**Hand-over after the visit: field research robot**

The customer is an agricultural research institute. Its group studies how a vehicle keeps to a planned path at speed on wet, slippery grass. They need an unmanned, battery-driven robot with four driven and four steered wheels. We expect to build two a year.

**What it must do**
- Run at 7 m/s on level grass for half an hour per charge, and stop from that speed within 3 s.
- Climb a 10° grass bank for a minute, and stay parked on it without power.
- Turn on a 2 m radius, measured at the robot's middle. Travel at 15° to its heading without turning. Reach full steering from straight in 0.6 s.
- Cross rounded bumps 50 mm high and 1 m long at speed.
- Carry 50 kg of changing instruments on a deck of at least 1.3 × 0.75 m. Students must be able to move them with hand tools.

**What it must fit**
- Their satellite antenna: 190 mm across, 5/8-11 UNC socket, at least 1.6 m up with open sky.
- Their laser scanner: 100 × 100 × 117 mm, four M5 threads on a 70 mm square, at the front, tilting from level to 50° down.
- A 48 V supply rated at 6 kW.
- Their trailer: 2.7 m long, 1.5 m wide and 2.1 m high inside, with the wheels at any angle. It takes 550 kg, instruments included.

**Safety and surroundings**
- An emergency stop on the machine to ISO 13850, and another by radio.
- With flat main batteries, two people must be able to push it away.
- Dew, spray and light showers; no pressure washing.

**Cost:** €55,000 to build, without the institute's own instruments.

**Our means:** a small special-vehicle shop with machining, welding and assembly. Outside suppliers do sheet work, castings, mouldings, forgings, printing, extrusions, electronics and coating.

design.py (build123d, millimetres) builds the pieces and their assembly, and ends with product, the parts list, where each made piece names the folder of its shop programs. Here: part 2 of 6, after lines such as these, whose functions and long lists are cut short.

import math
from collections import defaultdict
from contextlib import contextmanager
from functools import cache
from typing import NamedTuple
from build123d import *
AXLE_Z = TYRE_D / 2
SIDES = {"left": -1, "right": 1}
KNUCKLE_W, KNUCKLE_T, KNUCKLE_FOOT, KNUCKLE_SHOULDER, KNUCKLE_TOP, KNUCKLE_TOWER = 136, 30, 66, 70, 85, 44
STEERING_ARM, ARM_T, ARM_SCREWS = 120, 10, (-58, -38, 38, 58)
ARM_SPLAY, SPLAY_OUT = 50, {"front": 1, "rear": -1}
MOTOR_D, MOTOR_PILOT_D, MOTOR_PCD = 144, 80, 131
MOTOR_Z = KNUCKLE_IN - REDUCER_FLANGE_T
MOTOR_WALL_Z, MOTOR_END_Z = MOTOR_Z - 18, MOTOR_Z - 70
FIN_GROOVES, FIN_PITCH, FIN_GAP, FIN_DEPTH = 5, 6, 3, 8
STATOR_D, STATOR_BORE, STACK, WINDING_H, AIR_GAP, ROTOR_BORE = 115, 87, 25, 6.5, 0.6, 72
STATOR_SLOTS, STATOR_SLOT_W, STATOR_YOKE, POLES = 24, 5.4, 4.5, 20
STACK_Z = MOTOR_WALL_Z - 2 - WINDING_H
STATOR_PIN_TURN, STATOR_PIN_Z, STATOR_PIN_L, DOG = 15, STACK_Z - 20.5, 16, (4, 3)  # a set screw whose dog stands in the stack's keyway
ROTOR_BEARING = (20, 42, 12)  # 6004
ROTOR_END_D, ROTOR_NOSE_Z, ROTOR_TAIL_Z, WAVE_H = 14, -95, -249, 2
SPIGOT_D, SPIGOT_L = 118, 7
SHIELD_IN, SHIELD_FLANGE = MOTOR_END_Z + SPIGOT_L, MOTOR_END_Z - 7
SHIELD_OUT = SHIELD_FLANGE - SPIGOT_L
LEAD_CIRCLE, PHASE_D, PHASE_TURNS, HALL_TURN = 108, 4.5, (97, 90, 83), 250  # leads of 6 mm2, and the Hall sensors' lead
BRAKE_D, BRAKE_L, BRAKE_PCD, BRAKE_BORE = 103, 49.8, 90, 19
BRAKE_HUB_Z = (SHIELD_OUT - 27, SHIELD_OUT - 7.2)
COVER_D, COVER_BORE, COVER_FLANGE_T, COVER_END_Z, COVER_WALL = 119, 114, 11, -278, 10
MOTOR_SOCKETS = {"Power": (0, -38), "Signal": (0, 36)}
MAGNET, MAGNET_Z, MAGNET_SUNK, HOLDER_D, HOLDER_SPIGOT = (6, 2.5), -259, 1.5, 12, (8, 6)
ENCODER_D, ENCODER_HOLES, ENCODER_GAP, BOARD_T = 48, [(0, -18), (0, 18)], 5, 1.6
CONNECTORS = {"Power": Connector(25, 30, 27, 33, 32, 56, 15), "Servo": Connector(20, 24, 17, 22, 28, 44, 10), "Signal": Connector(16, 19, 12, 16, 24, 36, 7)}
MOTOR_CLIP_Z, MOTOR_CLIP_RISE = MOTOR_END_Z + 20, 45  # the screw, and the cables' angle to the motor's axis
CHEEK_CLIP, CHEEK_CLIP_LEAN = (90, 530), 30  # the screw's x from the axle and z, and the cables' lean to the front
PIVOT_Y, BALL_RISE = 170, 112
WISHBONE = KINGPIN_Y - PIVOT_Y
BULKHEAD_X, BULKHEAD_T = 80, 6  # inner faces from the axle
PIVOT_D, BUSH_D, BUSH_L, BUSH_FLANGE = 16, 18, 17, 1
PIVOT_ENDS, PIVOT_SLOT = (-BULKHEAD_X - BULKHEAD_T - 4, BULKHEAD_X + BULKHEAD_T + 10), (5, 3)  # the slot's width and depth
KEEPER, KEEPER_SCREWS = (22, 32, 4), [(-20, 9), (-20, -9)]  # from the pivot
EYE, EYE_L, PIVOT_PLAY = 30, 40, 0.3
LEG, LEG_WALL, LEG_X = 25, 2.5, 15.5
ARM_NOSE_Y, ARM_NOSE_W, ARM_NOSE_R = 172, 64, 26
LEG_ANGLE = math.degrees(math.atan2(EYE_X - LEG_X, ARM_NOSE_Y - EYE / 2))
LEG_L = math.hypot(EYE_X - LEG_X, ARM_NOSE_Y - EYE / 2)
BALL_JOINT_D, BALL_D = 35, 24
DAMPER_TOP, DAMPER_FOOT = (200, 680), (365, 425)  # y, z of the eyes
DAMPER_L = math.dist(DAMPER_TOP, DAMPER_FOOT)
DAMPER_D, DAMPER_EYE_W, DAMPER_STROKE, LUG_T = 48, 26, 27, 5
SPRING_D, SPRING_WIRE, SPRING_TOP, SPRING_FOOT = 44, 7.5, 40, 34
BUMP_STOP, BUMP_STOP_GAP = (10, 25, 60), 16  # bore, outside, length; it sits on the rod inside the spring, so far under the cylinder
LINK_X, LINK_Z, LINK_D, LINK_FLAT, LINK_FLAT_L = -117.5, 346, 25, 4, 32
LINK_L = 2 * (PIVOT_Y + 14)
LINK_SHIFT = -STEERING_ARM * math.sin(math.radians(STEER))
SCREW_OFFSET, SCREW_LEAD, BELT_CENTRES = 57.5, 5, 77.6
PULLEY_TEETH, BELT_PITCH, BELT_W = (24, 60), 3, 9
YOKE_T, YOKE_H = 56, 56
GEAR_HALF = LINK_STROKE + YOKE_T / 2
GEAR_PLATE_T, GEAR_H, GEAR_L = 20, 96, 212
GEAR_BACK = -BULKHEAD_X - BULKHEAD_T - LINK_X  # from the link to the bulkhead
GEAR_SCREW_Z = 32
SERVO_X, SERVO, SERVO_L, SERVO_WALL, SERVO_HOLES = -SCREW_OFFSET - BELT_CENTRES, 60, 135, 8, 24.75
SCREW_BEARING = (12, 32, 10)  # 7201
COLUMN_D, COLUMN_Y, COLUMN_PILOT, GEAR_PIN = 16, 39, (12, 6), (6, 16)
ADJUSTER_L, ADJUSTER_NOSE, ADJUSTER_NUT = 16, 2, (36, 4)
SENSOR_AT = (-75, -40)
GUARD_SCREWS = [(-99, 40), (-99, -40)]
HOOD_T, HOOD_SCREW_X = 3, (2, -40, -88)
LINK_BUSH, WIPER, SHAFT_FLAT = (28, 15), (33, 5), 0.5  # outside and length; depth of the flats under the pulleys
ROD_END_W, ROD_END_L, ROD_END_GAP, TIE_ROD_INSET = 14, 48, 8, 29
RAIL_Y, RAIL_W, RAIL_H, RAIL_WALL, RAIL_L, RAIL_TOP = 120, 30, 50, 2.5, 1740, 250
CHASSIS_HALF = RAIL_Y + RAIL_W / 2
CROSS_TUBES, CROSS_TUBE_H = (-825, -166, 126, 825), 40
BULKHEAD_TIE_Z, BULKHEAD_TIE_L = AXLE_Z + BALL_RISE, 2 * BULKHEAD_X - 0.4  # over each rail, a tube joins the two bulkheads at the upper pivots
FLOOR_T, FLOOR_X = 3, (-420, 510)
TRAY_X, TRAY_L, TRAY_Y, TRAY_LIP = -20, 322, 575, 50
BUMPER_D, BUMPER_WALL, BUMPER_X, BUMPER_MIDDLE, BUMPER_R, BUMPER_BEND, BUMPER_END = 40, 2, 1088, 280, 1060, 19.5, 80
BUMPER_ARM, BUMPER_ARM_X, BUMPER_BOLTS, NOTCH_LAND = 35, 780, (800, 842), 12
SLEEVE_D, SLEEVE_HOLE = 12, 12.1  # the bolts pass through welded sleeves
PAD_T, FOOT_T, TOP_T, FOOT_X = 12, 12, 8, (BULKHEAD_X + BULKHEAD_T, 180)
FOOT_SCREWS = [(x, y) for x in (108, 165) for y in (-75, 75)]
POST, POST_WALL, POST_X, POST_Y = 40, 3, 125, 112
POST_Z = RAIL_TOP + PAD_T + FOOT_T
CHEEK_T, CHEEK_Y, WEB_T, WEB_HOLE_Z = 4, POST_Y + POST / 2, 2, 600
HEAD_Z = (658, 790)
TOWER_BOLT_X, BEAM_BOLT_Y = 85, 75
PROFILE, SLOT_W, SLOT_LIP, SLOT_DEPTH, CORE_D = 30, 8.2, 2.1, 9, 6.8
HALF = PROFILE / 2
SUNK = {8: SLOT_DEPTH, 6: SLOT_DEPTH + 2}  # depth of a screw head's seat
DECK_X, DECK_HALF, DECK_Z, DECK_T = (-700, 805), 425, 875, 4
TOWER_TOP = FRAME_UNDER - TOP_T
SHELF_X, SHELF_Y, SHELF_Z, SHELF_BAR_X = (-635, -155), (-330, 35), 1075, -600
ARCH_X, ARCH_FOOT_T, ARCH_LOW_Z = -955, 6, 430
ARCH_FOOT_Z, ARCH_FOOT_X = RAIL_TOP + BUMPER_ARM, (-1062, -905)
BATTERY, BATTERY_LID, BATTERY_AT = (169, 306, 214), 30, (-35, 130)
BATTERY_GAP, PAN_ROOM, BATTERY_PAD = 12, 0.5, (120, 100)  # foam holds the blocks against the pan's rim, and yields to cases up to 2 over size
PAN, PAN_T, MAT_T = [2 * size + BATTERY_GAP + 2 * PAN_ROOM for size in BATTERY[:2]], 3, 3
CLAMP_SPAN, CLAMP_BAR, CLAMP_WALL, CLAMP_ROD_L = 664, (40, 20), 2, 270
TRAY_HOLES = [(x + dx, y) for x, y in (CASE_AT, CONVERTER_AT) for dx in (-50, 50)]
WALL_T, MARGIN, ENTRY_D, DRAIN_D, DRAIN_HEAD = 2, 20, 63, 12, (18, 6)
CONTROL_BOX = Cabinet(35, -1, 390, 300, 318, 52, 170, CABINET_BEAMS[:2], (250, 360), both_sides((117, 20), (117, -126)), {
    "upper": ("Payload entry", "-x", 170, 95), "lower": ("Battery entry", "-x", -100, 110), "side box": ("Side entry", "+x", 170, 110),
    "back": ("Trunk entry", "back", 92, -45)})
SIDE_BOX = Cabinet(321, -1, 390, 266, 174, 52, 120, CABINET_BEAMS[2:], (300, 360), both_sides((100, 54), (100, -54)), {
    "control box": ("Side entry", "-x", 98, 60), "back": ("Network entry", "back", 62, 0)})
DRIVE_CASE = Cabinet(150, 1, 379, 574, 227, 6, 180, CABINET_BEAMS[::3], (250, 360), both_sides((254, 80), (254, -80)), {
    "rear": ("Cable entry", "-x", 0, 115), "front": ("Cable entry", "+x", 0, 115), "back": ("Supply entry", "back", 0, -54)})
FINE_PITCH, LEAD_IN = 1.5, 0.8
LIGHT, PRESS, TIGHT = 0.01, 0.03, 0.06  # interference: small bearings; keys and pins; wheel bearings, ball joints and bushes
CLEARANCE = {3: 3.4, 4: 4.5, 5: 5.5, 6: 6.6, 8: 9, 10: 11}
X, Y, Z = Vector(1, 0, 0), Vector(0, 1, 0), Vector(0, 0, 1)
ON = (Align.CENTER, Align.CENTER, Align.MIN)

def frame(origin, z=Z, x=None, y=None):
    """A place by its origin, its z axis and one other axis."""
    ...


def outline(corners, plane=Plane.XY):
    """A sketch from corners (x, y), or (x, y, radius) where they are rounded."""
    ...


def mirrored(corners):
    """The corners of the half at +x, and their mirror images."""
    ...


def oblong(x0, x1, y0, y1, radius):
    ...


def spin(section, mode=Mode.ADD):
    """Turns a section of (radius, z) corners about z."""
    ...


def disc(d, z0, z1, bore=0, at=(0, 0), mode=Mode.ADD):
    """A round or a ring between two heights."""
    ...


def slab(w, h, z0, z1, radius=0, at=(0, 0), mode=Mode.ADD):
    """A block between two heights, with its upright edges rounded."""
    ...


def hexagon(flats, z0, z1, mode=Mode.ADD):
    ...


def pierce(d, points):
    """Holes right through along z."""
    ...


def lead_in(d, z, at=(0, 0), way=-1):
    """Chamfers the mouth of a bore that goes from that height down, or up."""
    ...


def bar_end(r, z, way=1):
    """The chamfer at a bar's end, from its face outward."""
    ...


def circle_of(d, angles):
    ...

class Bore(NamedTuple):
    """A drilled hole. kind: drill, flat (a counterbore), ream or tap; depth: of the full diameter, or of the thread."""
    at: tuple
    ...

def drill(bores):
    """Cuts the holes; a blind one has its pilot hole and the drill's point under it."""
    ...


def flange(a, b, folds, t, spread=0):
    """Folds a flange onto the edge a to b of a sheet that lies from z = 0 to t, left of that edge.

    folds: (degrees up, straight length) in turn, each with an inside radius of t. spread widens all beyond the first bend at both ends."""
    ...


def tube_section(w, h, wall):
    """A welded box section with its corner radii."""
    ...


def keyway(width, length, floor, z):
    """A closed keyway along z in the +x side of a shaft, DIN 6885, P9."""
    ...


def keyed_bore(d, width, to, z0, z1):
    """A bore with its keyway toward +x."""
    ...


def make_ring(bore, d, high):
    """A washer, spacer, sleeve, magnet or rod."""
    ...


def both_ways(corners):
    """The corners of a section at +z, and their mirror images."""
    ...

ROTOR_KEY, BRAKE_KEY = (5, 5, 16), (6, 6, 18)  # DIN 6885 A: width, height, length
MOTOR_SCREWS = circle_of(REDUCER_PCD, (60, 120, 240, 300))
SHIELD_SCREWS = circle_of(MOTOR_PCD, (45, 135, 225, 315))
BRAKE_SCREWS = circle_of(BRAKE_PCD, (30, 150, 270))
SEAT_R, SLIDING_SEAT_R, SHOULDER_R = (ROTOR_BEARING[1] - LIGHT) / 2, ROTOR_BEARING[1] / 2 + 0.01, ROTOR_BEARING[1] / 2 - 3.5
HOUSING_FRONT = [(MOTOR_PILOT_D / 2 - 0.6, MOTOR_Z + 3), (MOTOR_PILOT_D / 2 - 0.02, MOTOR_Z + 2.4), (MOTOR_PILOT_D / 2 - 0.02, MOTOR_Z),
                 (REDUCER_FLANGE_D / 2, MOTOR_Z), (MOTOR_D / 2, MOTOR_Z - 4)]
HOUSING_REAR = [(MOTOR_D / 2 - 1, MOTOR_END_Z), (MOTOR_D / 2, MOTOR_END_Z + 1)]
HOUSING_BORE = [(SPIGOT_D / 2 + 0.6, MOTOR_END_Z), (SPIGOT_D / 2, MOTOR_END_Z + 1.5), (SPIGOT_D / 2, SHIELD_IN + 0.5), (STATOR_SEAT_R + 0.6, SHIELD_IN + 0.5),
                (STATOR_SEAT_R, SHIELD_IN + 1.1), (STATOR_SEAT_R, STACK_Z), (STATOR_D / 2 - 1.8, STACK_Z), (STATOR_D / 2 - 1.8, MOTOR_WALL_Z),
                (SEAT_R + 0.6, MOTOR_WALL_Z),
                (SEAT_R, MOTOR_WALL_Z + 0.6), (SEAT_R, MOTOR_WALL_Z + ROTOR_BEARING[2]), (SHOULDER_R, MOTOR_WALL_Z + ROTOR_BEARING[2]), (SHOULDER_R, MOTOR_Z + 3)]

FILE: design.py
FINS = [(MOTOR_D - 2 * FIN_DEPTH, MOTOR_Z - 15 - FIN_GAP - k * FIN_PITCH + 1, MOTOR_Z - 14 - k * FIN_PITCH) for k in range(FIN_GROOVES)]
STATOR_PIN_WAY = X.rotate(Axis.Z, STATOR_PIN_TURN)
HOUSING_BORES = [*[Bore((*p, MOTOR_Z), -Z, 6, 10.5, "tap", True) for p in MOTOR_SCREWS], *[Bore((*p, MOTOR_END_Z), Z, 5, 8.5, "tap", True) for p in SHIELD_SCREWS],
                 Bore(STATOR_PIN_WAY * (MOTOR_D / 2) + Z * STATOR_PIN_Z, -STATOR_PIN_WAY, 6, (MOTOR_D - STATOR_D) / 2 + 1, "tap"),
                 *[Bore((s * MOTOR_D / 2, 0, MOTOR_CLIP_Z), -s * X, 5, 8.5, "tap", True) for s in (1, -1)]]  # the clips take the one that faces the rear


def make_motor_housing():
    with BuildPart() as housing:
        spin([*HOUSING_FRONT, *HOUSING_REAR[::-1], *HOUSING_BORE])
        for d, z0, z1 in FINS:
            disc(MOTOR_D + 2, z0, z1, d, mode=Mode.SUBTRACT)
        drill(HOUSING_BORES)
    return housing.part


def make_stator_pin():
    (dog, dog_l), length = DOG, STATOR_PIN_L
    with BuildPart() as screw:
        spin([(0, -length), (dog / 2, -length), (dog / 2, dog_l - length), (3, dog_l + 1 - length), (3, 0), (0, 0)])
        hexagon(3, -3.5, 0, Mode.SUBTRACT)
    return screw.part


SPIGOT_R, WAVE_Z = SPIGOT_D / 2 - 0.02, SHIELD_IN - ROTOR_BEARING[2] - WAVE_H
SHIELD_FRONT = [(SPIGOT_R - 0.6, SHIELD_IN), (SPIGOT_R, SHIELD_IN - 0.6), (SPIGOT_R, MOTOR_END_Z), (MOTOR_D / 2 - 0.5, MOTOR_END_Z),
                (MOTOR_D / 2, MOTOR_END_Z - 0.5)]
SHIELD_REAR = [(SPIGOT_R - 0.6, SHIELD_OUT), (SPIGOT_R, SHIELD_OUT + 0.6), (SPIGOT_R, SHIELD_FLANGE), (MOTOR_D / 2 - 0.5, SHIELD_FLANGE),
               (MOTOR_D / 2, SHIELD_FLANGE + 0.5)]
SHIELD_BORE = [(SLIDING_SEAT_R + 0.6, SHIELD_IN), (SLIDING_SEAT_R, SHIELD_IN - 0.6), (SLIDING_SEAT_R, WAVE_Z), (SHOULDER_R, WAVE_Z), (SHOULDER_R, SHIELD_OUT)]
O_RING_W = 2.5
O_RING_GROOVES = [(SPIGOT_D - 3.2, z, z + O_RING_W) for z in (SHIELD_IN - 2 - O_RING_W, SHIELD_OUT + 2)]  # a cord of 2, squeezed by a fifth
SHIELD_BORES = [*[Bore((*p, SHIELD_FLANGE), Z, CLEARANCE[5], MOTOR_END_Z - SHIELD_FLANGE) for p in SHIELD_SCREWS],
                *[Bore((*p, SHIELD_OUT), Z, 5, 12, "tap", True) for p in BRAKE_SCREWS],
                *[Bore((*p, SHIELD_OUT), Z, PHASE_D + 0.5, SHIELD_IN - SHIELD_OUT) for p in circle_of(LEAD_CIRCLE, (*PHASE_TURNS, HALL_TURN))]]


def make_end_shield():
    with BuildPart() as shield:
        spin([*SHIELD_FRONT, *SHIELD_REAR[::-1], *SHIELD_BORE[::-1]])
        for d, z0, z1 in O_RING_GROOVES:
            disc(MOTOR_D, z0, z1, d, mode=Mode.SUBTRACT)
        drill(SHIELD_BORES)
    return shield.part


def make_wave_washer():
    """Three waves, 4 high when free and WAVE_H as it sits."""
    t = 0.5
    wave = (WAVE_H - t) / 2
    rims = [Edge.make_spline([(*point, wave + wave * math.cos(math.radians(3 * a))) for a, point in zip(range(0, 360, 10), circle_of(d, range(0, 360, 10)))],
                             periodic=True) for d in (35, 41.6)]
    with BuildPart() as washer:
        extrude(Face.make_surface_from_curves(*rims), t, dir=Z)
    return washer.part


COVER_FLOOR = COVER_END_Z + COVER_WALL
COVER_REAR = [(COVER_D / 2 - 1.5, COVER_END_Z), (COVER_D / 2, COVER_END_Z + 1.5), (COVER_D / 2, SHIELD_FLANGE - COVER_FLANGE_T),
              (MOTOR_D / 2 - 0.5, SHIELD_FLANGE - COVER_FLANGE_T), (MOTOR_D / 2, SHIELD_FLANGE - COVER_FLANGE_T + 0.5)]
COVER_FRONT = [(MOTOR_D / 2 - 0.5, SHIELD_FLANGE), (MOTOR_D / 2, SHIELD_FLANGE - 0.5)]
COVER_INSIDE = [(SPIGOT_D / 2 + 0.6, SHIELD_FLANGE), (SPIGOT_D / 2, SHIELD_FLANGE - 1.5), (SPIGOT_D / 2, SHIELD_OUT - 0.5), (COVER_BORE / 2, SHIELD_OUT - 0.5),
                (COVER_BORE / 2, COVER_FLOOR)]
COVER_BORES = [*[Bore((*p, SHIELD_FLANGE), -Z, CLEARANCE[5], COVER_FLANGE_T) for p in SHIELD_SCREWS],
               *[Bore((*p, COVER_FLOOR), -Z, 3, 6.2, "tap", True) for p in ENCODER_HOLES],
               *[Bore((*p, COVER_END_Z), Z, CONNECTORS[name].neck, COVER_WALL, "tap", fine=FINE_PITCH) for name, p in MOTOR_SOCKETS.items()]]


def make_motor_cover():
    with BuildPart() as cover:
        spin([(0, COVER_END_Z), *COVER_REAR, *COVER_FRONT[::-1], *COVER_INSIDE, (0, COVER_FLOOR)])
        drill(COVER_BORES)
    return cover.part


JOURNAL_R, END_R, TAIL_R, ROTOR_HUB_R = ROTOR_BEARING[0] / 2 + 0.005, ROTOR_END_D / 2 - 0.01, BRAKE_BORE / 2 + 0.01, ROTOR_BORE / 2 - 0.02
RING_Z = STACK_Z + 2  # the magnets stand out at each end of the stack
ROTOR_FRONT = [(END_R - 0.6, ROTOR_NOSE_Z), (END_R, ROTOR_NOSE_Z - 0.6), (END_R, MOTOR_WALL_Z + 14), (JOURNAL_R - 0.6, MOTOR_WALL_Z + 14),
               (JOURNAL_R, MOTOR_WALL_Z + 13.4), (JOURNAL_R, MOTOR_WALL_Z),
               (13, MOTOR_WALL_Z), (13, RING_Z + 3), (38.5, RING_Z + 3), (39, RING_Z + 2.5)]
ROTOR_REAR = [(TAIL_R - 0.6, ROTOR_TAIL_Z), (TAIL_R, ROTOR_TAIL_Z + 0.6), (TAIL_R, SHIELD_IN - 14), (JOURNAL_R, SHIELD_IN - 13), (JOURNAL_R, SHIELD_IN),
              (13, SHIELD_IN), (13, RING_Z - STACK), (ROTOR_HUB_R - 0.6, RING_Z - STACK), (ROTOR_HUB_R, RING_Z - STACK + 0.6), (ROTOR_HUB_R, RING_Z), (39, RING_Z)]
ROTOR_KEY_Z, ROTOR_KEY_FLOOR, BRAKE_KEY_Z, BRAKE_KEY_FLOOR = ROTOR_NOSE_Z - 10.5, ROTOR_END_D / 2 - 3, SHIELD_OUT - 17, BRAKE_BORE / 2 - 3.5
BRAKE_CLIP_T, BRAKE_CLIP_W = 1.2, 1.3  # DIN 471, one at each end of the brake's hub
BRAKE_CLIP_GROOVES = [(BRAKE_BORE - 1, z, z + BRAKE_CLIP_W) for z in (BRAKE_HUB_Z[0] - BRAKE_CLIP_W, BRAKE_HUB_Z[1])]
HOLDER_SEAT = Bore((0, 0, ROTOR_TAIL_Z), Z, HOLDER_SPIGOT[0], HOLDER_SPIGOT[1] + 1, "flat")


def make_rotor_shaft():
    with BuildPart() as shaft:
        spin([(0, ROTOR_NOSE_Z), *ROTOR_FRONT, *ROTOR_REAR[::-1], (0, ROTOR_TAIL_Z)])
        keyway(ROTOR_KEY[0], ROTOR_KEY[2], ROTOR_KEY_FLOOR, ROTOR_KEY_Z)
        keyway(BRAKE_KEY[0], BRAKE_KEY[2], BRAKE_KEY_FLOOR, BRAKE_KEY_Z)
        for d, z0, z1 in BRAKE_CLIP_GROOVES:
            disc(2 * BRAKE_BORE, z0, z1, d, mode=Mode.SUBTRACT)
        drill([HOLDER_SEAT])
    return shaft.part


HOLDER_END, HOLDER_TIP = MAGNET_Z + MAGNET[1] - MAGNET_SUNK, ROTOR_TAIL_Z + HOLDER_SPIGOT[1]
HOLDER_PROFILE = [*bar_end(HOLDER_SPIGOT[0] / 2 - 0.03, HOLDER_TIP), (HOLDER_SPIGOT[0] / 2 - 0.03, ROTOR_TAIL_Z), (HOLDER_D / 2, ROTOR_TAIL_Z)]
MAGNET_SEAT = Bore((0, 0, HOLDER_END), Z, MAGNET[0] + 0.1, MAGNET_SUNK, "flat")


def make_magnet_holder():
    """It keeps the encoder's magnet away from the steel shaft."""
    with BuildPart() as holder:
        spin([(0, HOLDER_TIP), *HOLDER_PROFILE, (HOLDER_D / 2, HOLDER_END), (0, HOLDER_END)])
        drill([MAGNET_SEAT])
    return holder.part


def stator_slots(inner, mode):
    """From that radius out to the yoke; the keyway lies behind a tooth."""
    outer = STATOR_D / 2 - STATOR_YOKE
    with Locations((0, 0, STACK_Z - STACK / 2)), PolarLocations((inner + outer) / 2, STATOR_SLOTS, STATOR_PIN_TURN + 180 / STATOR_SLOTS):
        Box(outer - inner, STATOR_SLOT_W, STACK, mode=mode)


def make_stator_stack():
    with BuildPart() as stack:
        disc(STATOR_D, STACK_Z - STACK, STACK_Z, STATOR_BORE)
        stator_slots(STATOR_BORE / 2 - 1, Mode.SUBTRACT)
        with Locations(frame(STATOR_PIN_WAY * (STATOR_D / 2) + Z * (STACK_Z - STACK), Z, STATOR_PIN_WAY)):
            Box(4, DOG[0] + 0.05, STACK, align=ON, mode=Mode.SUBTRACT)
    return stack.part


def make_stator_windings():
    """The coil sides in the slots, and the heads at both ends of the stack."""
    inner, outer = STATOR_BORE / 2 + 1.3, STATOR_D / 2 - 2.8
    with BuildPart() as windings:
        for z, way in ((STACK_Z, 1), (STACK_Z - STACK, -1)):
            spin([(inner, z), (outer, z), (outer, z + way * WINDING_H, 3), (inner, z + way * WINDING_H, 3)])
        stator_slots(inner, Mode.ADD)
    return windings.part


def make_magnet_ring():
    outer = STATOR_BORE / 2 - AIR_GAP
    with BuildPart() as ring:
        disc(2 * outer, RING_Z - STACK - 4, RING_Z, ROTOR_BORE)
        with Locations((0, 0, STACK_Z - STACK / 2)), PolarLocations(outer, POLES):
            Box(6, 1, STACK + 4, mode=Mode.SUBTRACT)
    return ring.part


def make_brake_body():
    """Flange, armature plate and coil, joined by three sleeves."""
    with BuildPart() as body:
        disc(BRAKE_D, SHIELD_OUT - 7, SHIELD_OUT, 31)
        disc(BRAKE_D - 1, SHIELD_OUT - 20, SHIELD_OUT - 14, 31)
        disc(BRAKE_D, SHIELD_OUT - BRAKE_L, SHIELD_OUT - 20, 31)
        for point in BRAKE_SCREWS:
            disc(9, SHIELD_OUT - 15, SHIELD_OUT, at=point)
        pierce(5.3, [(*p, SHIELD_OUT) for p in BRAKE_SCREWS])
    return body.part


def make_brake_disc():
    """Released, with its hub."""
    with BuildPart() as rotor:
        disc(79, SHIELD_OUT - 13.8, BRAKE_HUB_Z[1])
        disc(30, *BRAKE_HUB_Z)
        keyed_bore(BRAKE_BORE, BRAKE_KEY[0], BRAKE_BORE / 2 + 2.8, *BRAKE_HUB_Z)
    return rotor.part


def make_encoder_board():
    with BuildPart() as board:
        disc(ENCODER_D, 0, BOARD_T)
        pierce(3.2, ENCODER_HOLES)
    return board.part


# ---------------------------------------------------------------- suspension; a wishbone's pivot is its x axis, and y points outward

EYE_BORES = [Bore((0, 0, EYE_L / 2), -Z, BUSH_D, EYE_L, "ream")]


def make_wishbone_eye():
    with BuildPart() as eye:
        Box(EYE, EYE, EYE_L)
        drill(EYE_BORES)
        lead_in(BUSH_D, EYE_L / 2)
    return eye.part


def make_wishbone_leg():
    """Both ends are mitred alike."""
    lean = LEG * math.tan(math.radians(LEG_ANGLE))
    with BuildPart() as leg:
        extrude(tube_section(LEG, LEG, LEG_WALL), LEG_L, both=True)
        extrude(outline([(-LEG, -LEG_L / 2 - lean), (LEG, -LEG_L / 2 + lean), (LEG, LEG_L / 2 + lean), (-LEG, LEG_L / 2 - lean)], Plane.XZ), LEG, both=True,
                mode=Mode.INTERSECT)
    return leg.part


BALL_JOINT_SEAT_D = BALL_JOINT_D - TIGHT
ARM_NOSE_OUTLINE = mirrored([(ARM_NOSE_W / 2, ARM_NOSE_Y - WISHBONE, 1), (ARM_NOSE_R - 1, ARM_NOSE_R, 24)])


def make_wishbone_nose():
    """The ball joint's seat is its origin."""
    with BuildPart() as nose:
        extrude(outline(ARM_NOSE_OUTLINE), LEG / 2, both=True)
        pierce(BALL_JOINT_SEAT_D, [(0, 0)])
        lead_in(BALL_JOINT_SEAT_D, -LEG / 2, way=1)
    return nose.part


LUG_RISE = DAMPER_FOOT[1] - AXLE_Z - BALL_RISE - LEG / 2


def make_damper_lug():
    with BuildPart() as lug:
        extrude(outline(mirrored([(19, -LUG_RISE), (14.5, 15, 13)])), LUG_T)
        pierce(10.3, [(0, 0)])
    return lug.part


PIVOT_R = PIVOT_D / 2 - 0.02
PIVOT_FLAT, PIVOT_SLOT_Z = PIVOT_D / 2 - PIVOT_SLOT[1], BULKHEAD_X + BULKHEAD_T + PIVOT_SLOT[0] / 2 - 0.5


def make_pivot_shaft():
    """It passes through both bulkheads; a keeper lies in the slot on its -x side."""
    first, last = PIVOT_ENDS
    with BuildPart() as shaft:
        spin([(0, first), *bar_end(PIVOT_R, first, -1), *bar_end(PIVOT_R, last)[::-1], (0, last)])
        slab(PIVOT_D, PIVOT_D, PIVOT_SLOT_Z - PIVOT_SLOT[0] / 2, PIVOT_SLOT_Z + PIVOT_SLOT[0] / 2, at=(-PIVOT_FLAT - PIVOT_D / 2, 0), mode=Mode.SUBTRACT)
    return shaft.part


def make_pivot_keeper():
    (w, h, t), edge = KEEPER, -PIVOT_FLAT - 0.2
    with BuildPart() as keeper:
        extrude(outline(oblong(edge - w, edge, -h / 2, h / 2, 3)), t)
        pierce(CLEARANCE[6], KEEPER_SCREWS)
    return keeper.part


def make_pivot_bush():
    with BuildPart() as bush:
        spin([(PIVOT_D / 2 + 0.02, BUSH_FLANGE), (12, BUSH_FLANGE), (12, 0), ((BUSH_D + TIGHT) / 2, 0), ((BUSH_D + TIGHT) / 2, BUSH_FLANGE - BUSH_L),
              (PIVOT_D / 2 + 0.02, BUSH_FLANGE - BUSH_L)])
    return bush.part


STUD_SEAT = KNUCKLE_TOP - BALL_RISE  # below the ball's centre


def make_ball_joint_housing():
    """The flange and the boot face the knuckle; a circlip holds the other end."""
    r, top = BALL_JOINT_D / 2, LEG / 2
    with BuildPart() as housing:
        spin([(0, top + 5), (r - 1, top + 5), (r, top + 4), (r, top + 1.6), (r - 1, top + 1.6), (r - 1, top), (r, top), (r, -top), (21, -top), (21, -top - 2.5),
              (15, -top - 2.5), (13, -top - 5.5), (10.3, -top - 5.5), (8.8, -6), (0, -6)])
        Sphere(BALL_D / 2 + 0.03, mode=Mode.SUBTRACT)
    return housing.part


def make_ball_joint_stud():
    with BuildPart() as stud:
        Sphere(BALL_D / 2)
        disc(13, STUD_SEAT, 0)
        hexagon(18, STUD_SEAT, STUD_SEAT + 6)
        disc(12, STUD_SEAT - 17, STUD_SEAT)
    return stud.part


def damper_eye(z):
    with Locations(frame((0, 0, z), X)):
        Cylinder(14, DAMPER_EYE_W - 0.2)
        Cylinder(5.05, DAMPER_EYE_W, mode=Mode.SUBTRACT)


PISTON_Z, GUIDE_Z = -135, -135 - DAMPER_STROKE
BUMP_STOP_Z = GUIDE_Z - 12 - BUMP_STOP_GAP - BUMP_STOP[2]


def make_damper_body():
    """Top eye, cylinder and shroud; the eye is the origin."""
    r = DAMPER_D / 2
    with BuildPart() as body:
        spin([(0, -10), (8, -10), (8, -32), (r, -32, 3), (r, -235), (r - 1.2, -235), (r - 1.2, -SPRING_TOP), (13, -SPRING_TOP), (13, GUIDE_Z - 12),
              (5.05, GUIDE_Z - 12), (5.05, GUIDE_Z), (10.05, GUIDE_Z),
              (10.05, PISTON_Z + 12 + DAMPER_STROKE), (0, PISTON_Z + 12 + DAMPER_STROKE)])
        damper_eye(0)
    return body.part


def make_damper_rod():
    """Piston, rod, the seats of bump stop and spring, and lower eye."""
    seat = SPRING_FOOT - DAMPER_L
    with BuildPart() as rod:
        spin([(0, PISTON_Z + 12), (10, PISTON_Z + 12), (10, PISTON_Z), (5, PISTON_Z), (5, BUMP_STOP_Z), (BUMP_STOP[1] / 2, BUMP_STOP_Z), (14, seat),
              (SPRING_D / 2, seat), (SPRING_D / 2, seat - 5), (8, seat - 6), (8, 10 - DAMPER_L), (0, 10 - DAMPER_L)])
        damper_eye(-DAMPER_L)
    return rod.part


SPRING_L = DAMPER_L - SPRING_TOP - SPRING_FOOT


def make_damper_spring():
    return make_ring(SPRING_D - 2 * SPRING_WIRE, SPRING_D, SPRING_L)


# ---------------------------------------------------------------- steering; in the gear's own frame the centre link is the z axis and x points to the rear

def make_rod_end_body():
    with BuildPart() as body:
        Cylinder(14, 10.5, rotation=(90, 0, 0))
        spin([(0, -11), (5.2, -11), (5.2, -15.5), (5, -19), (5, 1 - ROD_END_L), (4, -ROD_END_L), (0, -ROD_END_L)])
        Sphere(9.55, mode=Mode.SUBTRACT)
    return body.part


def make_rod_end_ball():
    with BuildPart() as ball:
        Sphere(9.52)
        Box(20, ROD_END_W, 20, mode=Mode.INTERSECT)
        Cylinder(5, ROD_END_W, rotation=(90, 0, 0), mode=Mode.SUBTRACT)
    return ball.part


def make_rod_end_spacer():
    with BuildPart() as spacer:
        spin([(5.1, 0), (10, 0), (10, 0.8), (6.5, ROD_END_GAP), (5.1, ROD_END_GAP)])
    return spacer.part


TIE_ROD_NAMES, TIE_ROD_FLATS = {"front": "Tie rod", "rear": "Rear tie rod"}, 16
TIE_ROD_SPANS = {axle: WISHBONE + out * ARM_SPLAY for axle, out in SPLAY_OUT.items()}  # from ball to ball


def tie_rod_length(axle):
    return TIE_ROD_SPANS[axle] - 2 * TIE_ROD_INSET


def tie_rod_bores(axle):
    return [Bore((0, 0, 0), Z, 10, 24, "tap", True), Bore((0, 0, tie_rod_length(axle)), -Z, 10, 24, "tap", True)]


def make_tie_rod(axle):
    with BuildPart() as rod:
        hexagon(TIE_ROD_FLATS, 0, tie_rod_length(axle))
        drill(tie_rod_bores(axle))
    return rod.part


def wheel_angle(axle, side):
    """Where the tie rod holds a wheel as it stands; at the stops the outer wheel has 20 degrees, and the inner 24 in front and 26 behind."""
    arm, link = Vector(-STEERING_ARM, side * SPLAY_OUT[axle] * ARM_SPLAY), Vector(LINK_X, LINK_SHIFT - side * WISHBONE)  # from the kingpin
    between = math.acos((arm.length ** 2 + link.length ** 2 - TIE_ROD_SPANS[axle] ** 2) / (2 * arm.length * link.length))
    return side * (arm.get_angle(link) - math.degrees(between))


LINK_TAPS = [Bore((0, LINK_FLAT, s * PIVOT_Y), -Y, 10, LINK_FLAT + LINK_D / 2, "tap") for s in (1, -1)] + [Bore((0, LINK_D / 2, 0), -Y, 8, LINK_D, "tap")]
LINK_R = LINK_D / 2 - 0.02
LINK_END = bar_end(LINK_R, LINK_L / 2)


def make_centre_link():
    with BuildPart() as link:
        spin(both_ways([(0, LINK_L / 2), *LINK_END][::-1]))
        for s in (1, -1):
            slab(LINK_D, LINK_D, s * (LINK_L / 2 - LINK_FLAT_L), s * LINK_L / 2, at=(0, LINK_FLAT + LINK_D / 2), mode=Mode.SUBTRACT)
        drill(LINK_TAPS)
    return link.part


SCREW_AT, SERVO_AT = (-SCREW_OFFSET, 0), (SERVO_X, 0)
SERVO_PILOT_D, SERVO_POCKET, SERVO_SLOT_W, BEARING_RELIEF_D, BELT_TAKE_UP = 50, 68, 5, 27, 3  # the motor slides so far to tension the belt
GEAR_OUTLINE = [(GEAR_BACK, -GEAR_H / 2), (GEAR_BACK, GEAR_H / 2), (GEAR_BACK - GEAR_L, GEAR_H / 2, 4), (GEAR_BACK - GEAR_L, -GEAR_H / 2, 4)]
SERVO_SCREWS = [(SERVO_X + x, y) for x in (-SERVO_HOLES, SERVO_HOLES) for y in (-SERVO_HOLES, SERVO_HOLES)]

GEAR_EDGE_BORES = [*[Bore((GEAR_BACK, s * GEAR_SCREW_Z, -GEAR_PLATE_T / 2), -X, 8, 17, "tap", True) for s in (1, -1)],
                   *[Bore((x, s * GEAR_H / 2, -GEAR_PLATE_T / 2), -s * Y, 6, 11, "tap", True) for s in (1, -1) for x in HOOD_SCREW_X]]
GEAR_PIN_BORE = Bore((GEAR_BACK, 0, -GEAR_PLATE_T / 2), -X, GEAR_PIN[0] - PRESS, 10.5, "ream", True)
COLUMNS = [(-SCREW_OFFSET, s * COLUMN_Y) for s in (1, -1)]
COLUMN_SEAT, COLUMN_SINK = COLUMN_PILOT[1] + 1, 6.5  # depth of a pilot's seat, and of a screw head's
HOOD_HOLES = [(x, s * (GEAR_HALF + GEAR_PLATE_T / 2)) for s in (1, -1) for x in HOOD_SCREW_X]
BUSH_SEAT_D, SCREW_SEAT_D = LINK_BUSH[0] - TIGHT, SCREW_BEARING[1] - LIGHT
SERVO_SEAT_D, SLIDING_SEAT_D, SLIDING_SEAT_DEEP = SERVO_PILOT_D + BELT_TAKE_UP, SCREW_BEARING[1] + 0.02, SCREW_BEARING[2] + ADJUSTER_NOSE
ADJUSTER_TAP = Bore((*SCREW_AT, -GEAR_PLATE_T), Z, SCREW_BEARING[1], GEAR_PLATE_T - SLIDING_SEAT_DEEP, "tap", fine=FINE_PITCH)
SERVO_POCKET_OUTLINE = oblong(SERVO_X - SERVO_POCKET / 2, SERVO_X + SERVO_POCKET / 2, -SERVO_POCKET / 2, SERVO_POCKET / 2, 10)
GEAR_SOCKETS = {"Servo": SERVO_AT, "Signal": (-98, -25)}


def gear_face_bores(driven):
    """The plate's inner face is z = 0. The driven plate is turned over, so that its sensor hole lies on the other side."""
    bores = [Bore((SENSOR_AT[0], SENSOR_AT[1] * (-1 if driven else 1), 0), -Z, CLEARANCE[4], GEAR_PLATE_T)]
    bores += [Bore((*p, 0), -Z, CLEARANCE[6], GEAR_PLATE_T) for p in COLUMNS]
    if not driven:
        return bores + [Bore((*p, 0), -Z, CONNECTORS[name].neck, GEAR_PLATE_T, "tap", fine=FINE_PITCH) for name, p in GEAR_SOCKETS.items()]
    return bores + [GEAR_PIN_BORE] + [Bore((*p, 0), -Z, 4, GEAR_PLATE_T, "tap") for p in GUARD_SCREWS]


COLUMN_SINKS = [Bore((*p, -GEAR_PLATE_T), Z, 11, COLUMN_SINK, "flat") for p in COLUMNS]


def make_gear_plate(driven):
    """The screw's bearing is pressed into the driven plate; in the idle plate it slides, and an adjuster preloads the pair."""
    seat, deep = (SCREW_SEAT_D, SCREW_BEARING[2]) if driven else (SLIDING_SEAT_D, SLIDING_SEAT_DEEP)
    with BuildPart() as plate:
        extrude(outline(GEAR_OUTLINE), -GEAR_PLATE_T)
        pierce(BUSH_SEAT_D, [(0, 0)])
        disc(seat, -deep, 0, at=SCREW_AT, mode=Mode.SUBTRACT)
        disc(WIPER[0], -GEAR_PLATE_T, WIPER[1] - GEAR_PLATE_T, mode=Mode.SUBTRACT)
        lead_in(BUSH_SEAT_D, 0)
        lead_in(seat, 0, SCREW_AT)
        for point in COLUMNS:
            disc(COLUMN_PILOT[0], -COLUMN_SEAT, 0, at=point, mode=Mode.SUBTRACT)
        if driven:
            pierce(BEARING_RELIEF_D, [SCREW_AT])
            extrude(outline(SERVO_POCKET_OUTLINE), SERVO_WALL - GEAR_PLATE_T, mode=Mode.SUBTRACT)
            pierce(SERVO_SEAT_D, [SERVO_AT])
            with BuildSketch(), Locations(*SERVO_SCREWS):
                SlotCenterToCenter(BELT_TAKE_UP, SERVO_SLOT_W)
            extrude(amount=-GEAR_PLATE_T, mode=Mode.SUBTRACT)
        drill(GEAR_EDGE_BORES + gear_face_bores(driven) + COLUMN_SINKS + ([] if driven else [ADJUSTER_TAP]))
    return plate.part


def make_driven_plate():
    return make_gear_plate(True)


def make_idle_plate():
    return make_gear_plate(False)


COLUMN_END, COLUMN_PILOT_R = GEAR_HALF + COLUMN_PILOT[1], COLUMN_PILOT[0] / 2 - 0.015
COLUMN_PROFILE = [*bar_end(COLUMN_PILOT_R, COLUMN_END), (COLUMN_PILOT_R, GEAR_HALF), (COLUMN_D / 2, GEAR_HALF)]
COLUMN_BORES = [Bore((0, 0, s * COLUMN_END), -s * Z, 6, 16, "tap", True) for s in (1, -1)]


def make_gear_column():
    """Two of them space the end plates, line them up by their pilots, and carry the screw's thrust."""
    with BuildPart() as column:
        spin(both_ways([(0, COLUMN_END), *COLUMN_PROFILE][::-1]))
        drill(COLUMN_BORES)
    return column.part


ADJUSTER_R, ADJUSTER_RECESS = SCREW_BEARING[1] / 2, Bore((0, 0, 0), -Z, 26, 2, "flat")
ADJUSTER_PROFILE = [(ADJUSTER_R - 1, 0), (ADJUSTER_R - 1, -ADJUSTER_NOSE), (ADJUSTER_R, -ADJUSTER_NOSE - 1), (ADJUSTER_R, -ADJUSTER_L)]
ADJUSTER_HOLES = [Bore((*p, -ADJUSTER_L), Z, 4, 5, blind=True) for p in circle_of(20, (0, 180))]  # for a pin spanner


def make_bearing_adjuster():
    """Its nose, z = 0, bears on the outer ring alone."""
    with BuildPart() as adjuster:
        spin([(0, 0), *ADJUSTER_PROFILE, (0, -ADJUSTER_L)])
        drill([ADJUSTER_RECESS, *ADJUSTER_HOLES])
    return adjuster.part


NUT_D, NUT_FLANGE_D, NUT_POCKET = 28, 48, 16
NUT_SCREWS = [(x - SCREW_OFFSET, y) for x, y in circle_of(38, (45, 135, 225, 315))]
NUT_SEAT, NUT_SEAT_D, LINK_SEAT_D = YOKE_T / 2 - NUT_POCKET, NUT_D + 0.1, LINK_D
YOKE_OUTLINE = oblong(-SCREW_OFFSET - 29, 21, -YOKE_H / 2, YOKE_H / 2, 6)
YOKE_TAPS = [Bore((*p, NUT_SEAT), -Z, 5, 12, "tap", True) for p in NUT_SCREWS]
YOKE_CROSS = [Bore((0, YOKE_H / 2, 0), -Y, 8.2, YOKE_H / 2)]


def make_yoke():
    with BuildPart() as yoke:
        extrude(outline(YOKE_OUTLINE), YOKE_T / 2, both=True)
        pierce(LINK_SEAT_D, [(0, 0)])
        pierce(NUT_SEAT_D, [SCREW_AT])
        disc(NUT_FLANGE_D + 2, NUT_SEAT, YOKE_T / 2, at=SCREW_AT, mode=Mode.SUBTRACT)
        lead_in(LINK_SEAT_D, YOKE_T / 2)
        drill(YOKE_TAPS + YOKE_CROSS)
    return yoke.part


GEAR_OUT = GEAR_HALF + GEAR_PLATE_T
PULLEY_Z, PULLEY_HUB, PULLEY_L = GEAR_OUT + 1, 7.5, 20.2


def shaft_flat(d, z0, z1):
    """Toward +y, for a pulley's set screw."""
    slab(d, d, z0, z1, at=(0, d - SHAFT_FLAT), mode=Mode.SUBTRACT)


def make_wiper():
    r = LINK_R
    with BuildPart() as wiper:
        spin([(r + 1, 0), (WIPER[0] / 2 + 0.04, 0), (WIPER[0] / 2 + 0.04, WIPER[1]), (r + 2, WIPER[1]), (r + 0.8, WIPER[1] + 2), (r, WIPER[1] + 2), (r + 1, 3)])
    return wiper.part


def make_ball_screw():
    with BuildPart() as screw:
        disc(16, -GEAR_HALF, GEAR_HALF)
        disc(SCREW_BEARING[0] + 0.01, -GEAR_HALF - SCREW_BEARING[2], GEAR_HALF + SCREW_BEARING[2] + 1)
        disc(10, GEAR_HALF, PULLEY_Z + PULLEY_L)
        shaft_flat(10, PULLEY_Z, PULLEY_Z + PULLEY_L)
    return screw.part


def make_ball_nut():
    with BuildPart() as nut:
        disc(NUT_FLANGE_D, 0, 10)
        slab(NUT_FLANGE_D, 40, 0, 10, mode=Mode.INTERSECT)
        disc(NUT_D, -39, 0)
        pierce(16.1, [(0, 0)])
        pierce(CLEARANCE[5], circle_of(38, (45, 135, 225, 315)))
    return nut.part


SERVO_BORES = [Bore((x - SERVO_X, y, 0), -Z, 4, 8, "tap") for x, y in SERVO_SCREWS]


def make_servo_case():
    with BuildPart() as case:
        slab(SERVO, SERVO, -SERVO_L + 22, 0, 7)
        slab(SERVO - 4, SERVO - 4, -SERVO_L, 0, 12)  # the cap over brake and encoder
        disc(SERVO_PILOT_D, 0, 3)
        disc(8.1, -20, 3, mode=Mode.SUBTRACT)
        disc(40.2, -70.1, -19.9, mode=Mode.SUBTRACT)
        drill(SERVO_BORES)
    return case.part


def make_servo_rotor():
    with BuildPart() as rotor:
        disc(40, -70, -20)
        disc(8, -20, SERVO_WALL + 1 + PULLEY_L)
        shaft_flat(8, SERVO_WALL + 1, SERVO_WALL + 1 + PULLEY_L)
    return rotor.part


def pulley_r(teeth):
    """Over the teeth, HTD 3M."""
    return teeth * BELT_PITCH / (2 * math.pi) - 0.38


def pulley_screw(hub, bore, d):
    return Bore((hub / 2, 0, PULLEY_HUB / 2), -X, d, (hub - bore) / 2 + 1, "tap")


PULLEYS = {"Motor pulley": (PULLEY_TEETH[0], 16, 8, 4), "Screw pulley": (PULLEY_TEETH[1], 33, 10, 5)}  # teeth, hub, bore, set screw


def make_pulley(teeth, hub, bore, screw):
    r = pulley_r(teeth)
    with BuildPart() as pulley:
        with BuildSketch(Plane.XY.offset(PULLEY_HUB)):
            Circle(r)
            with PolarLocations(r - 0.3, teeth):
                Circle(0.95, mode=Mode.SUBTRACT)
        extrude(amount=PULLEY_L - PULLEY_HUB)
        for z in (PULLEY_HUB, PULLEY_L - 1.2):
            disc(2 * r + 4, z, z + 1.2)
        disc(hub, 0, PULLEY_HUB)
        pierce(bore, [(0, 0)])
        drill([pulley_screw(hub, bore, screw)])
    return pulley.part


def make_belt():
    # Its teeth lie in the pulleys' grooves and aren't drawn
    small, large = (pulley_r(n) for n in PULLEY_TEETH)
    lean = math.asin((large - small) / BELT_CENTRES)
    with BuildPart() as belt:
        for more, mode in ((1.2, Mode.ADD), (0, Mode.SUBTRACT)):
            a, b = [(x - (r + more) * math.sin(lean), (r + more) * math.cos(lean)) for x, r in ((SERVO_X, small), (-SCREW_OFFSET, large))]
            with BuildSketch():
                with BuildLine():
                    Line(a, b)
                    ThreePointArc(b, (large + more - SCREW_OFFSET, 0), (b[0], -b[1]))
                    Line((b[0], -b[1]), (a[0], -a[1]))
                    ThreePointArc((a[0], -a[1]), (SERVO_X - small - more, 0), a)
                make_face()
            extrude(amount=BELT_W / 2, both=True, mode=mode)
    return belt.part


def make_belt_guard():
    length, wide, middle, high = 150, 68, (-97, 0), PULLEY_L + 3
    with BuildPart() as guard:
        slab(length + 3, wide + 3, 0, high + 2.5, 18, middle)
        fillet(guard.edges().group_by(Axis.Z)[-1], 2)
        for point in GUARD_SCREWS:
            slab(18, 13, 0, 4, 3, point)
        slab(length - 2, wide - 2, 0, high, 15.5, middle, Mode.SUBTRACT)
        pierce(CLEARANCE[4], GUARD_SCREWS)
    return guard.part


def make_steering_hood():
    """Two of them close the gear. It lies on the end plates' edges, at z = HOOD_T, and its lip folds over their ends."""
    end = GEAR_BACK - GEAR_L + HOOD_T
    with BuildPart() as hood:
        slab(GEAR_L - HOOD_T - 0.5, 2 * GEAR_OUT, 0, HOOD_T, at=((GEAR_BACK - 0.5 + end) / 2, 0))
        flange((end, GEAR_OUT), (end, -GEAR_OUT), [(90, GEAR_H / 2 - HOOD_T - 0.25)], HOOD_T)
        pierce(CLEARANCE[6], HOOD_HOLES)
    return hood.part


SENSOR_BORES = [Bore((0, 0, s * GEAR_HALF), -s * Z, 4, 8, "tap") for s in (1, -1)]


def make_link_sensor():
    with BuildPart() as sensor:
        slab(16, 12, -GEAR_HALF, GEAR_HALF, 2)
        drill(SENSOR_BORES)
    return sensor.part


# ---------------------------------------------------------------- chassis, bumpers and towers

RAIL_BORES = [Bore((RAIL_H / 2, 0, s * x), -X, SLEEVE_HOLE, RAIL_H) for s in (1, -1) for x in BUMPER_BOLTS]


def make_chassis_rail():
    with BuildPart() as rail:
        extrude(tube_section(RAIL_H, RAIL_W, RAIL_WALL), RAIL_L / 2, both=True)
        drill(RAIL_BORES)
    return rail.part


def make_sleeve(length):
    """It keeps a bolt from crushing a box section. Its ends are chamfered for welds that are dressed flush."""
    with BuildPart() as sleeve:
        spin([(CLEARANCE[8] / 2, 0), *bar_end(SLEEVE_D / 2, 0, -1), *bar_end(SLEEVE_D / 2, length)[::-1], (CLEARANCE[8] / 2, length)])
    return sleeve.part


CROSS_TUBE_L = 2 * RAIL_Y - RAIL_W
CROSS_TUBE_BORES = [Bore((-CROSS_TUBE_H / 2, 0, 0), X, 4, RAIL_WALL)]  # vent


def make_cross_tube(length=CROSS_TUBE_L):
    with BuildPart() as tube:
        extrude(tube_section(CROSS_TUBE_H, RAIL_W, RAIL_WALL), length / 2, both=True)
        drill(CROSS_TUBE_BORES)
    return tube.part


def make_bulkhead_tie():
    return make_cross_tube(BULKHEAD_TIE_L)


PIVOTS = [(s * PIVOT_Y, AXLE_Z + k * BALL_RISE) for s in (1, -1) for k in (1, -1)]
GEAR_SCREWS = [(s * (GEAR_HALF + GEAR_PLATE_T / 2), LINK_Z + k * GEAR_SCREW_Z) for s in (1, -1) for k in (1, -1)]


BULKHEAD_BORES = [*[Bore((*p, BULKHEAD_T), -Z, PIVOT_D, BULKHEAD_T, "ream") for p in PIVOTS],
                  *[Bore((s * (GEAR_HALF + GEAR_PLATE_T / 2), LINK_Z, 0), Z, GEAR_PIN[0] + 0.02, BULKHEAD_T, "ream") for s in (1, -1)],
                  *[Bore((x + math.copysign(1, x) * a, y + b, BULKHEAD_T), -Z, 6, BULKHEAD_T, "tap") for x, y in PIVOTS for a, b in KEEPER_SCREWS]]


def make_bulkhead():
    # Welded on a spacer jig, and then reamed in line; x runs across the robot and y up from the floor
    low, high, wide = AXLE_Z - BALL_RISE, AXLE_Z + BALL_RISE, PIVOT_Y + 22
    with BuildPart() as bulkhead:
        extrude(outline(mirrored([(90, low + 22, 30), (PIVOT_Y - 15, low - 22, 20), (wide, low - 22, 20), (wide, low + 25, 20), (PIVOT_Y - 14, RAIL_TOP, 40),
                                  (PIVOT_Y - 14, RAIL_TOP + 55, 40), (wide, high - 25, 20),
                                  (wide, high + 22, 20), (BEAM_BOLT_Y + 25, ARCH_LOW_Z + 18, 20)])), BULKHEAD_T)
        for s in (1, -1):
            slab(RAIL_W + 0.4, RAIL_H + 0.4, 0, BULKHEAD_T, 3, (s * RAIL_Y, RAIL_TOP - RAIL_H / 2), Mode.SUBTRACT)
        slab(130, 70, 0, BULKHEAD_T, 20, (0, RAIL_TOP - 8), Mode.SUBTRACT)
        drill(BULKHEAD_BORES)
        for bore in BULKHEAD_BORES:
            if bore.kind == "ream":
                lead_in(bore.d, bore.at[2], bore.at[:2], bore.along.Z)
        pierce(CLEARANCE[8], [*GEAR_SCREWS, (BEAM_BOLT_Y, ARCH_LOW_Z), (-BEAM_BOLT_Y, ARCH_LOW_Z)])
    return bulkhead.part


CLAMP_RODS = [(BATTERY_AT[0], BATTERY_AT[1] + s * CLAMP_SPAN / 2) for s in SIDES.values()]


def make_floor():
    with BuildPart() as floor:
        extrude(outline(oblong(*FLOOR_X, -CHASSIS_HALF, CHASSIS_HALF, 3)), FLOOR_T)
    return floor.part


def make_side_tray():
    """Upside down, with its top on z = 0; y runs outward from the rail."""
    t, half, out = FLOOR_T, TRAY_L / 2 - 2 * FLOOR_T, TRAY_Y - CHASSIS_HALF - 2 * FLOOR_T
    lip = [(90, TRAY_LIP - 2 * t)]
    with BuildPart() as tray:
        slab(2 * half, out, 0, t, at=(0, out / 2))
        flange((half, 0), (half, out), lip, t)
        flange((-half, out), (-half, 0), lip, t)
        flange((half, out), (-half, out), lip, t, 2 * t)
        pierce(CLEARANCE[6], [(x - TRAY_X, -y - CHASSIS_HALF) for x, y in TRAY_HOLES])
        pierce(CLEARANCE[8], [(s * (TRAY_X - x), s * y - CHASSIS_HALF) for s, (x, y) in zip(SIDES.values(), CLAMP_RODS)])
    return tray.part


def make_battery_pan():
    w, h = PAN[0] / 2 - PAN_T, PAN[1] / 2 - PAN_T
    corners = [(w, -h), (w, h), (-w, h), (-w, -h)]
    with BuildPart() as pan:
        slab(2 * w, 2 * h, 0, PAN_T)
        for a, b in zip(corners, corners[1:] + corners[:1]):
            flange(a, b, [(90, 20)], PAN_T)
    return pan.part


def make_battery_mat():
    with BuildPart() as mat:
        slab(PAN[0] - 2 * PAN_T - 2, PAN[1] - 2 * PAN_T - 2, 0, MAT_T, 5)
    return mat.part


def make_battery_pad():
    with BuildPart() as pad:
        slab(*BATTERY_PAD, 0, BATTERY_GAP, 5)
    return pad.part


CLAMP_BORES = [Bore((CLAMP_BAR[1] / 2, 0, s * CLAMP_SPAN / 2), -X, CLEARANCE[8], CLAMP_BAR[1]) for s in (1, -1)]
CLAMP_L = CLAMP_SPAN + 30


def make_clamp_bar():
    with BuildPart() as bar:
        extrude(tube_section(CLAMP_BAR[1], CLAMP_BAR[0], CLAMP_WALL), CLAMP_L / 2, both=True)
        drill(CLAMP_BORES)
    return bar.part


def bumper_path():
    """Its middle is the origin; the ends sweep back toward -x."""
    with BuildLine() as path:
        for s in (1, -1):
            arc = JernArc((0, s * BUMPER_MIDDLE / 2), (0, s), BUMPER_R, s * BUMPER_BEND)
            Line(arc @ 1, arc @ 1 + arc % 1 * BUMPER_END)
        Line((0, -BUMPER_MIDDLE / 2), (0, BUMPER_MIDDLE / 2))
    return Wire.combine(path.edges())[0]


def make_bumper():
    path = bumper_path()
    with BuildPart() as bumper:
        with BuildSketch(Plane(origin=path @ 0, z_dir=path % 0)):
            Circle(BUMPER_D / 2)
            Circle(BUMPER_D / 2 - BUMPER_WALL, mode=Mode.SUBTRACT)
        sweep(path=path)
    return bumper.part


BUMPER_ARM_BORES = [Bore((BUMPER_ARM / 2, 0, x - BUMPER_X), -X, SLEEVE_HOLE, BUMPER_ARM) for x in (*BUMPER_BOLTS, -ARCH_X)]


def make_bumper_arm():
    """The bumper's axis is its y axis; x points up."""
    with BuildPart() as arm:
        extrude(Plane.XY.offset(-NOTCH_LAND) * tube_section(BUMPER_ARM, BUMPER_ARM, BUMPER_WALL), BUMPER_ARM_X - BUMPER_X + NOTCH_LAND)
        Cylinder(BUMPER_D / 2, BUMPER_ARM, rotation=(90, 0, 0), mode=Mode.SUBTRACT)
        drill(BUMPER_ARM_BORES)
    return arm.part


PAD_BORES = [Bore((*p, PAD_T), -Z, 10, PAD_T, "tap") for p in FOOT_SCREWS]


def make_tower_pad():
    with BuildPart() as pad:
        extrude(outline(oblong(*FOOT_X, 5 - CHASSIS_HALF, CHASSIS_HALF - 5, 5)), PAD_T)
        drill(PAD_BORES)
    return pad.part


def make_tower_foot():
    with BuildPart() as foot:
        extrude(outline(oblong(FOOT_X[0] + 7, FOOT_X[1], -CHEEK_Y - 6, CHEEK_Y + 6, 5)), FOOT_T)
        pierce(CLEARANCE[10], FOOT_SCREWS)
        pierce(10, [(POST_X, POST_Y), (POST_X, -POST_Y)])  # drains
    return foot.part


POST_L = TOWER_TOP - POST_Z


def make_tower_post():
    with BuildPart() as post:
        extrude(tube_section(POST, POST, POST_WALL), POST_L)
    return post.part


def make_tower_web():
    with BuildPart() as web:
        extrude(outline(oblong(POST / 2 - POST_Y, POST_Y - POST / 2, RAIL_TOP + 140, TOWER_TOP - 10, 2)), WEB_T)
        pierce(ENTRY_D, [(0, WEB_HOLE_Z)])
    return web.part


HEAD_X = DAMPER_EYE_W / 2 + 0.2  # the bolt draws the welded lugs onto the eye


def make_tower_cheek():
    rear = POST_X - POST / 2 + 12
    with BuildPart() as cheek:
        extrude(outline([(rear, 440, 3), (rear, TOWER_TOP), (-35, TOWER_TOP), (-35, HEAD_Z[0] - 18, 12), (45, 590, 40), (55, 440, 20)]), CHEEK_T)
        for s in (1, -1):
            slab(LUG_T + 0.4, HEAD_Z[1] - HEAD_Z[0] + 0.4, 0, CHEEK_T, at=(s * (HEAD_X + LUG_T / 2), sum(HEAD_Z) / 2), mode=Mode.SUBTRACT)
        pierce(CLEARANCE[5], [CHEEK_CLIP])
    return cheek.part


def make_tower_head():
    """Two of them carry the dampers' upper eyes."""
    reach = DAMPER_TOP[0] + 21
    with BuildPart() as head:
        extrude(outline(mirrored([(reach, HEAD_Z[0], 20), (reach, DAMPER_TOP[1] + 25, 20), (CHEEK_Y + 25, HEAD_Z[1], 20)])), LUG_T)
        pierce(10.3, [(s * DAMPER_TOP[0], DAMPER_TOP[1]) for s in (1, -1)])
        slab(180, 66, 0, LUG_T, 25, (0, sum(HEAD_Z) / 2), Mode.SUBTRACT)
    return head.part


TOP_BORES = [Bore((TOWER_BOLT_X, s * BEAM_BOLT_Y, TOP_T), -Z, 8, TOP_T, "tap") for s in (1, -1)]


def make_tower_top():
    with BuildPart() as top:
        extrude(outline(oblong(-40, POST_X + POST / 2 + 6, -CHEEK_Y - 10, CHEEK_Y + 10, 5)), TOP_T)
        slab(75, 200, 0, TOP_T, 15, (10, 0), Mode.SUBTRACT)
        drill(TOP_BORES)
    return top.part


# ---------------------------------------------------------------- profile members; each runs along z from 0

def profile_corners():
    """30 x 30, slot 8: the outline of the section."""
    lip, floor = HALF - SLOT_LIP, HALF - SLOT_DEPTH
    side = [(HALF, HALF, 2), *mirrored([(SLOT_W / 2, HALF), (SLOT_W / 2, lip), (8.25, lip), (8.25, floor + 4), (4.25, floor)])]
    turns = [lambda x, y: (x, y), lambda x, y: (-y, x), lambda x, y: (-x, -y), lambda x, y: (y, -x)]
    return [(*turn(*c[:2]), *c[2:]) for turn in turns for c in side]


PROFILE_VOIDS = [(0, 0, CORE_D), *[(x, y, 3.6) for x in (-11.6, 11.6) for y in (-11.6, 11.6)]]


def core(length, start=22, end=22):
    """The core, tapped M8 so deep at each end."""
    return [Bore(at, way, 8, deep, "tap") for at, way, deep in (((0, 0, 0), Z, start), ((0, 0, length), -Z, end)) if deep]


def sunk(z, side, d=8):
    """A cross hole for a screw whose head lies on the floor of the slot on that side."""
    mouth = side * HALF + Z * z
    return [Bore(mouth, -side, {8: 13.5, 6: 10.5}[d], SUNK[d], "flat"), Bore(mouth, -side, CLEARANCE[d], PROFILE)]


def across(z, d=8):
    return [Bore((HALF, 0, z), -X, CLEARANCE[d], PROFILE)]


def payload_rail(*posts):
    return 2 * DECK_HALF, sunk(HALF, X, 6) + sunk(2 * DECK_HALF - HALF, X, 6) + [b for y in posts for b in sunk(DECK_HALF + y, -X)]


def tapped(length, *more, **ends):
    return length, core(length, **ends) + [b for bores in more for b in bores]


BEAM_HALF = DECK_HALF - PROFILE
SHELF_L, SHELF_START = SHELF_X[1] - SHELF_X[0], SHELF_X[0] - HALF
ARCH_POST_Z = ARCH_FOOT_Z + ARCH_FOOT_T
CABINETS = (CONTROL_BOX, SIDE_BOX, DRIVE_CASE)
HANGERS = [(x, box.side * y) for box in CABINETS for x in box.beams for y in box.hangers]
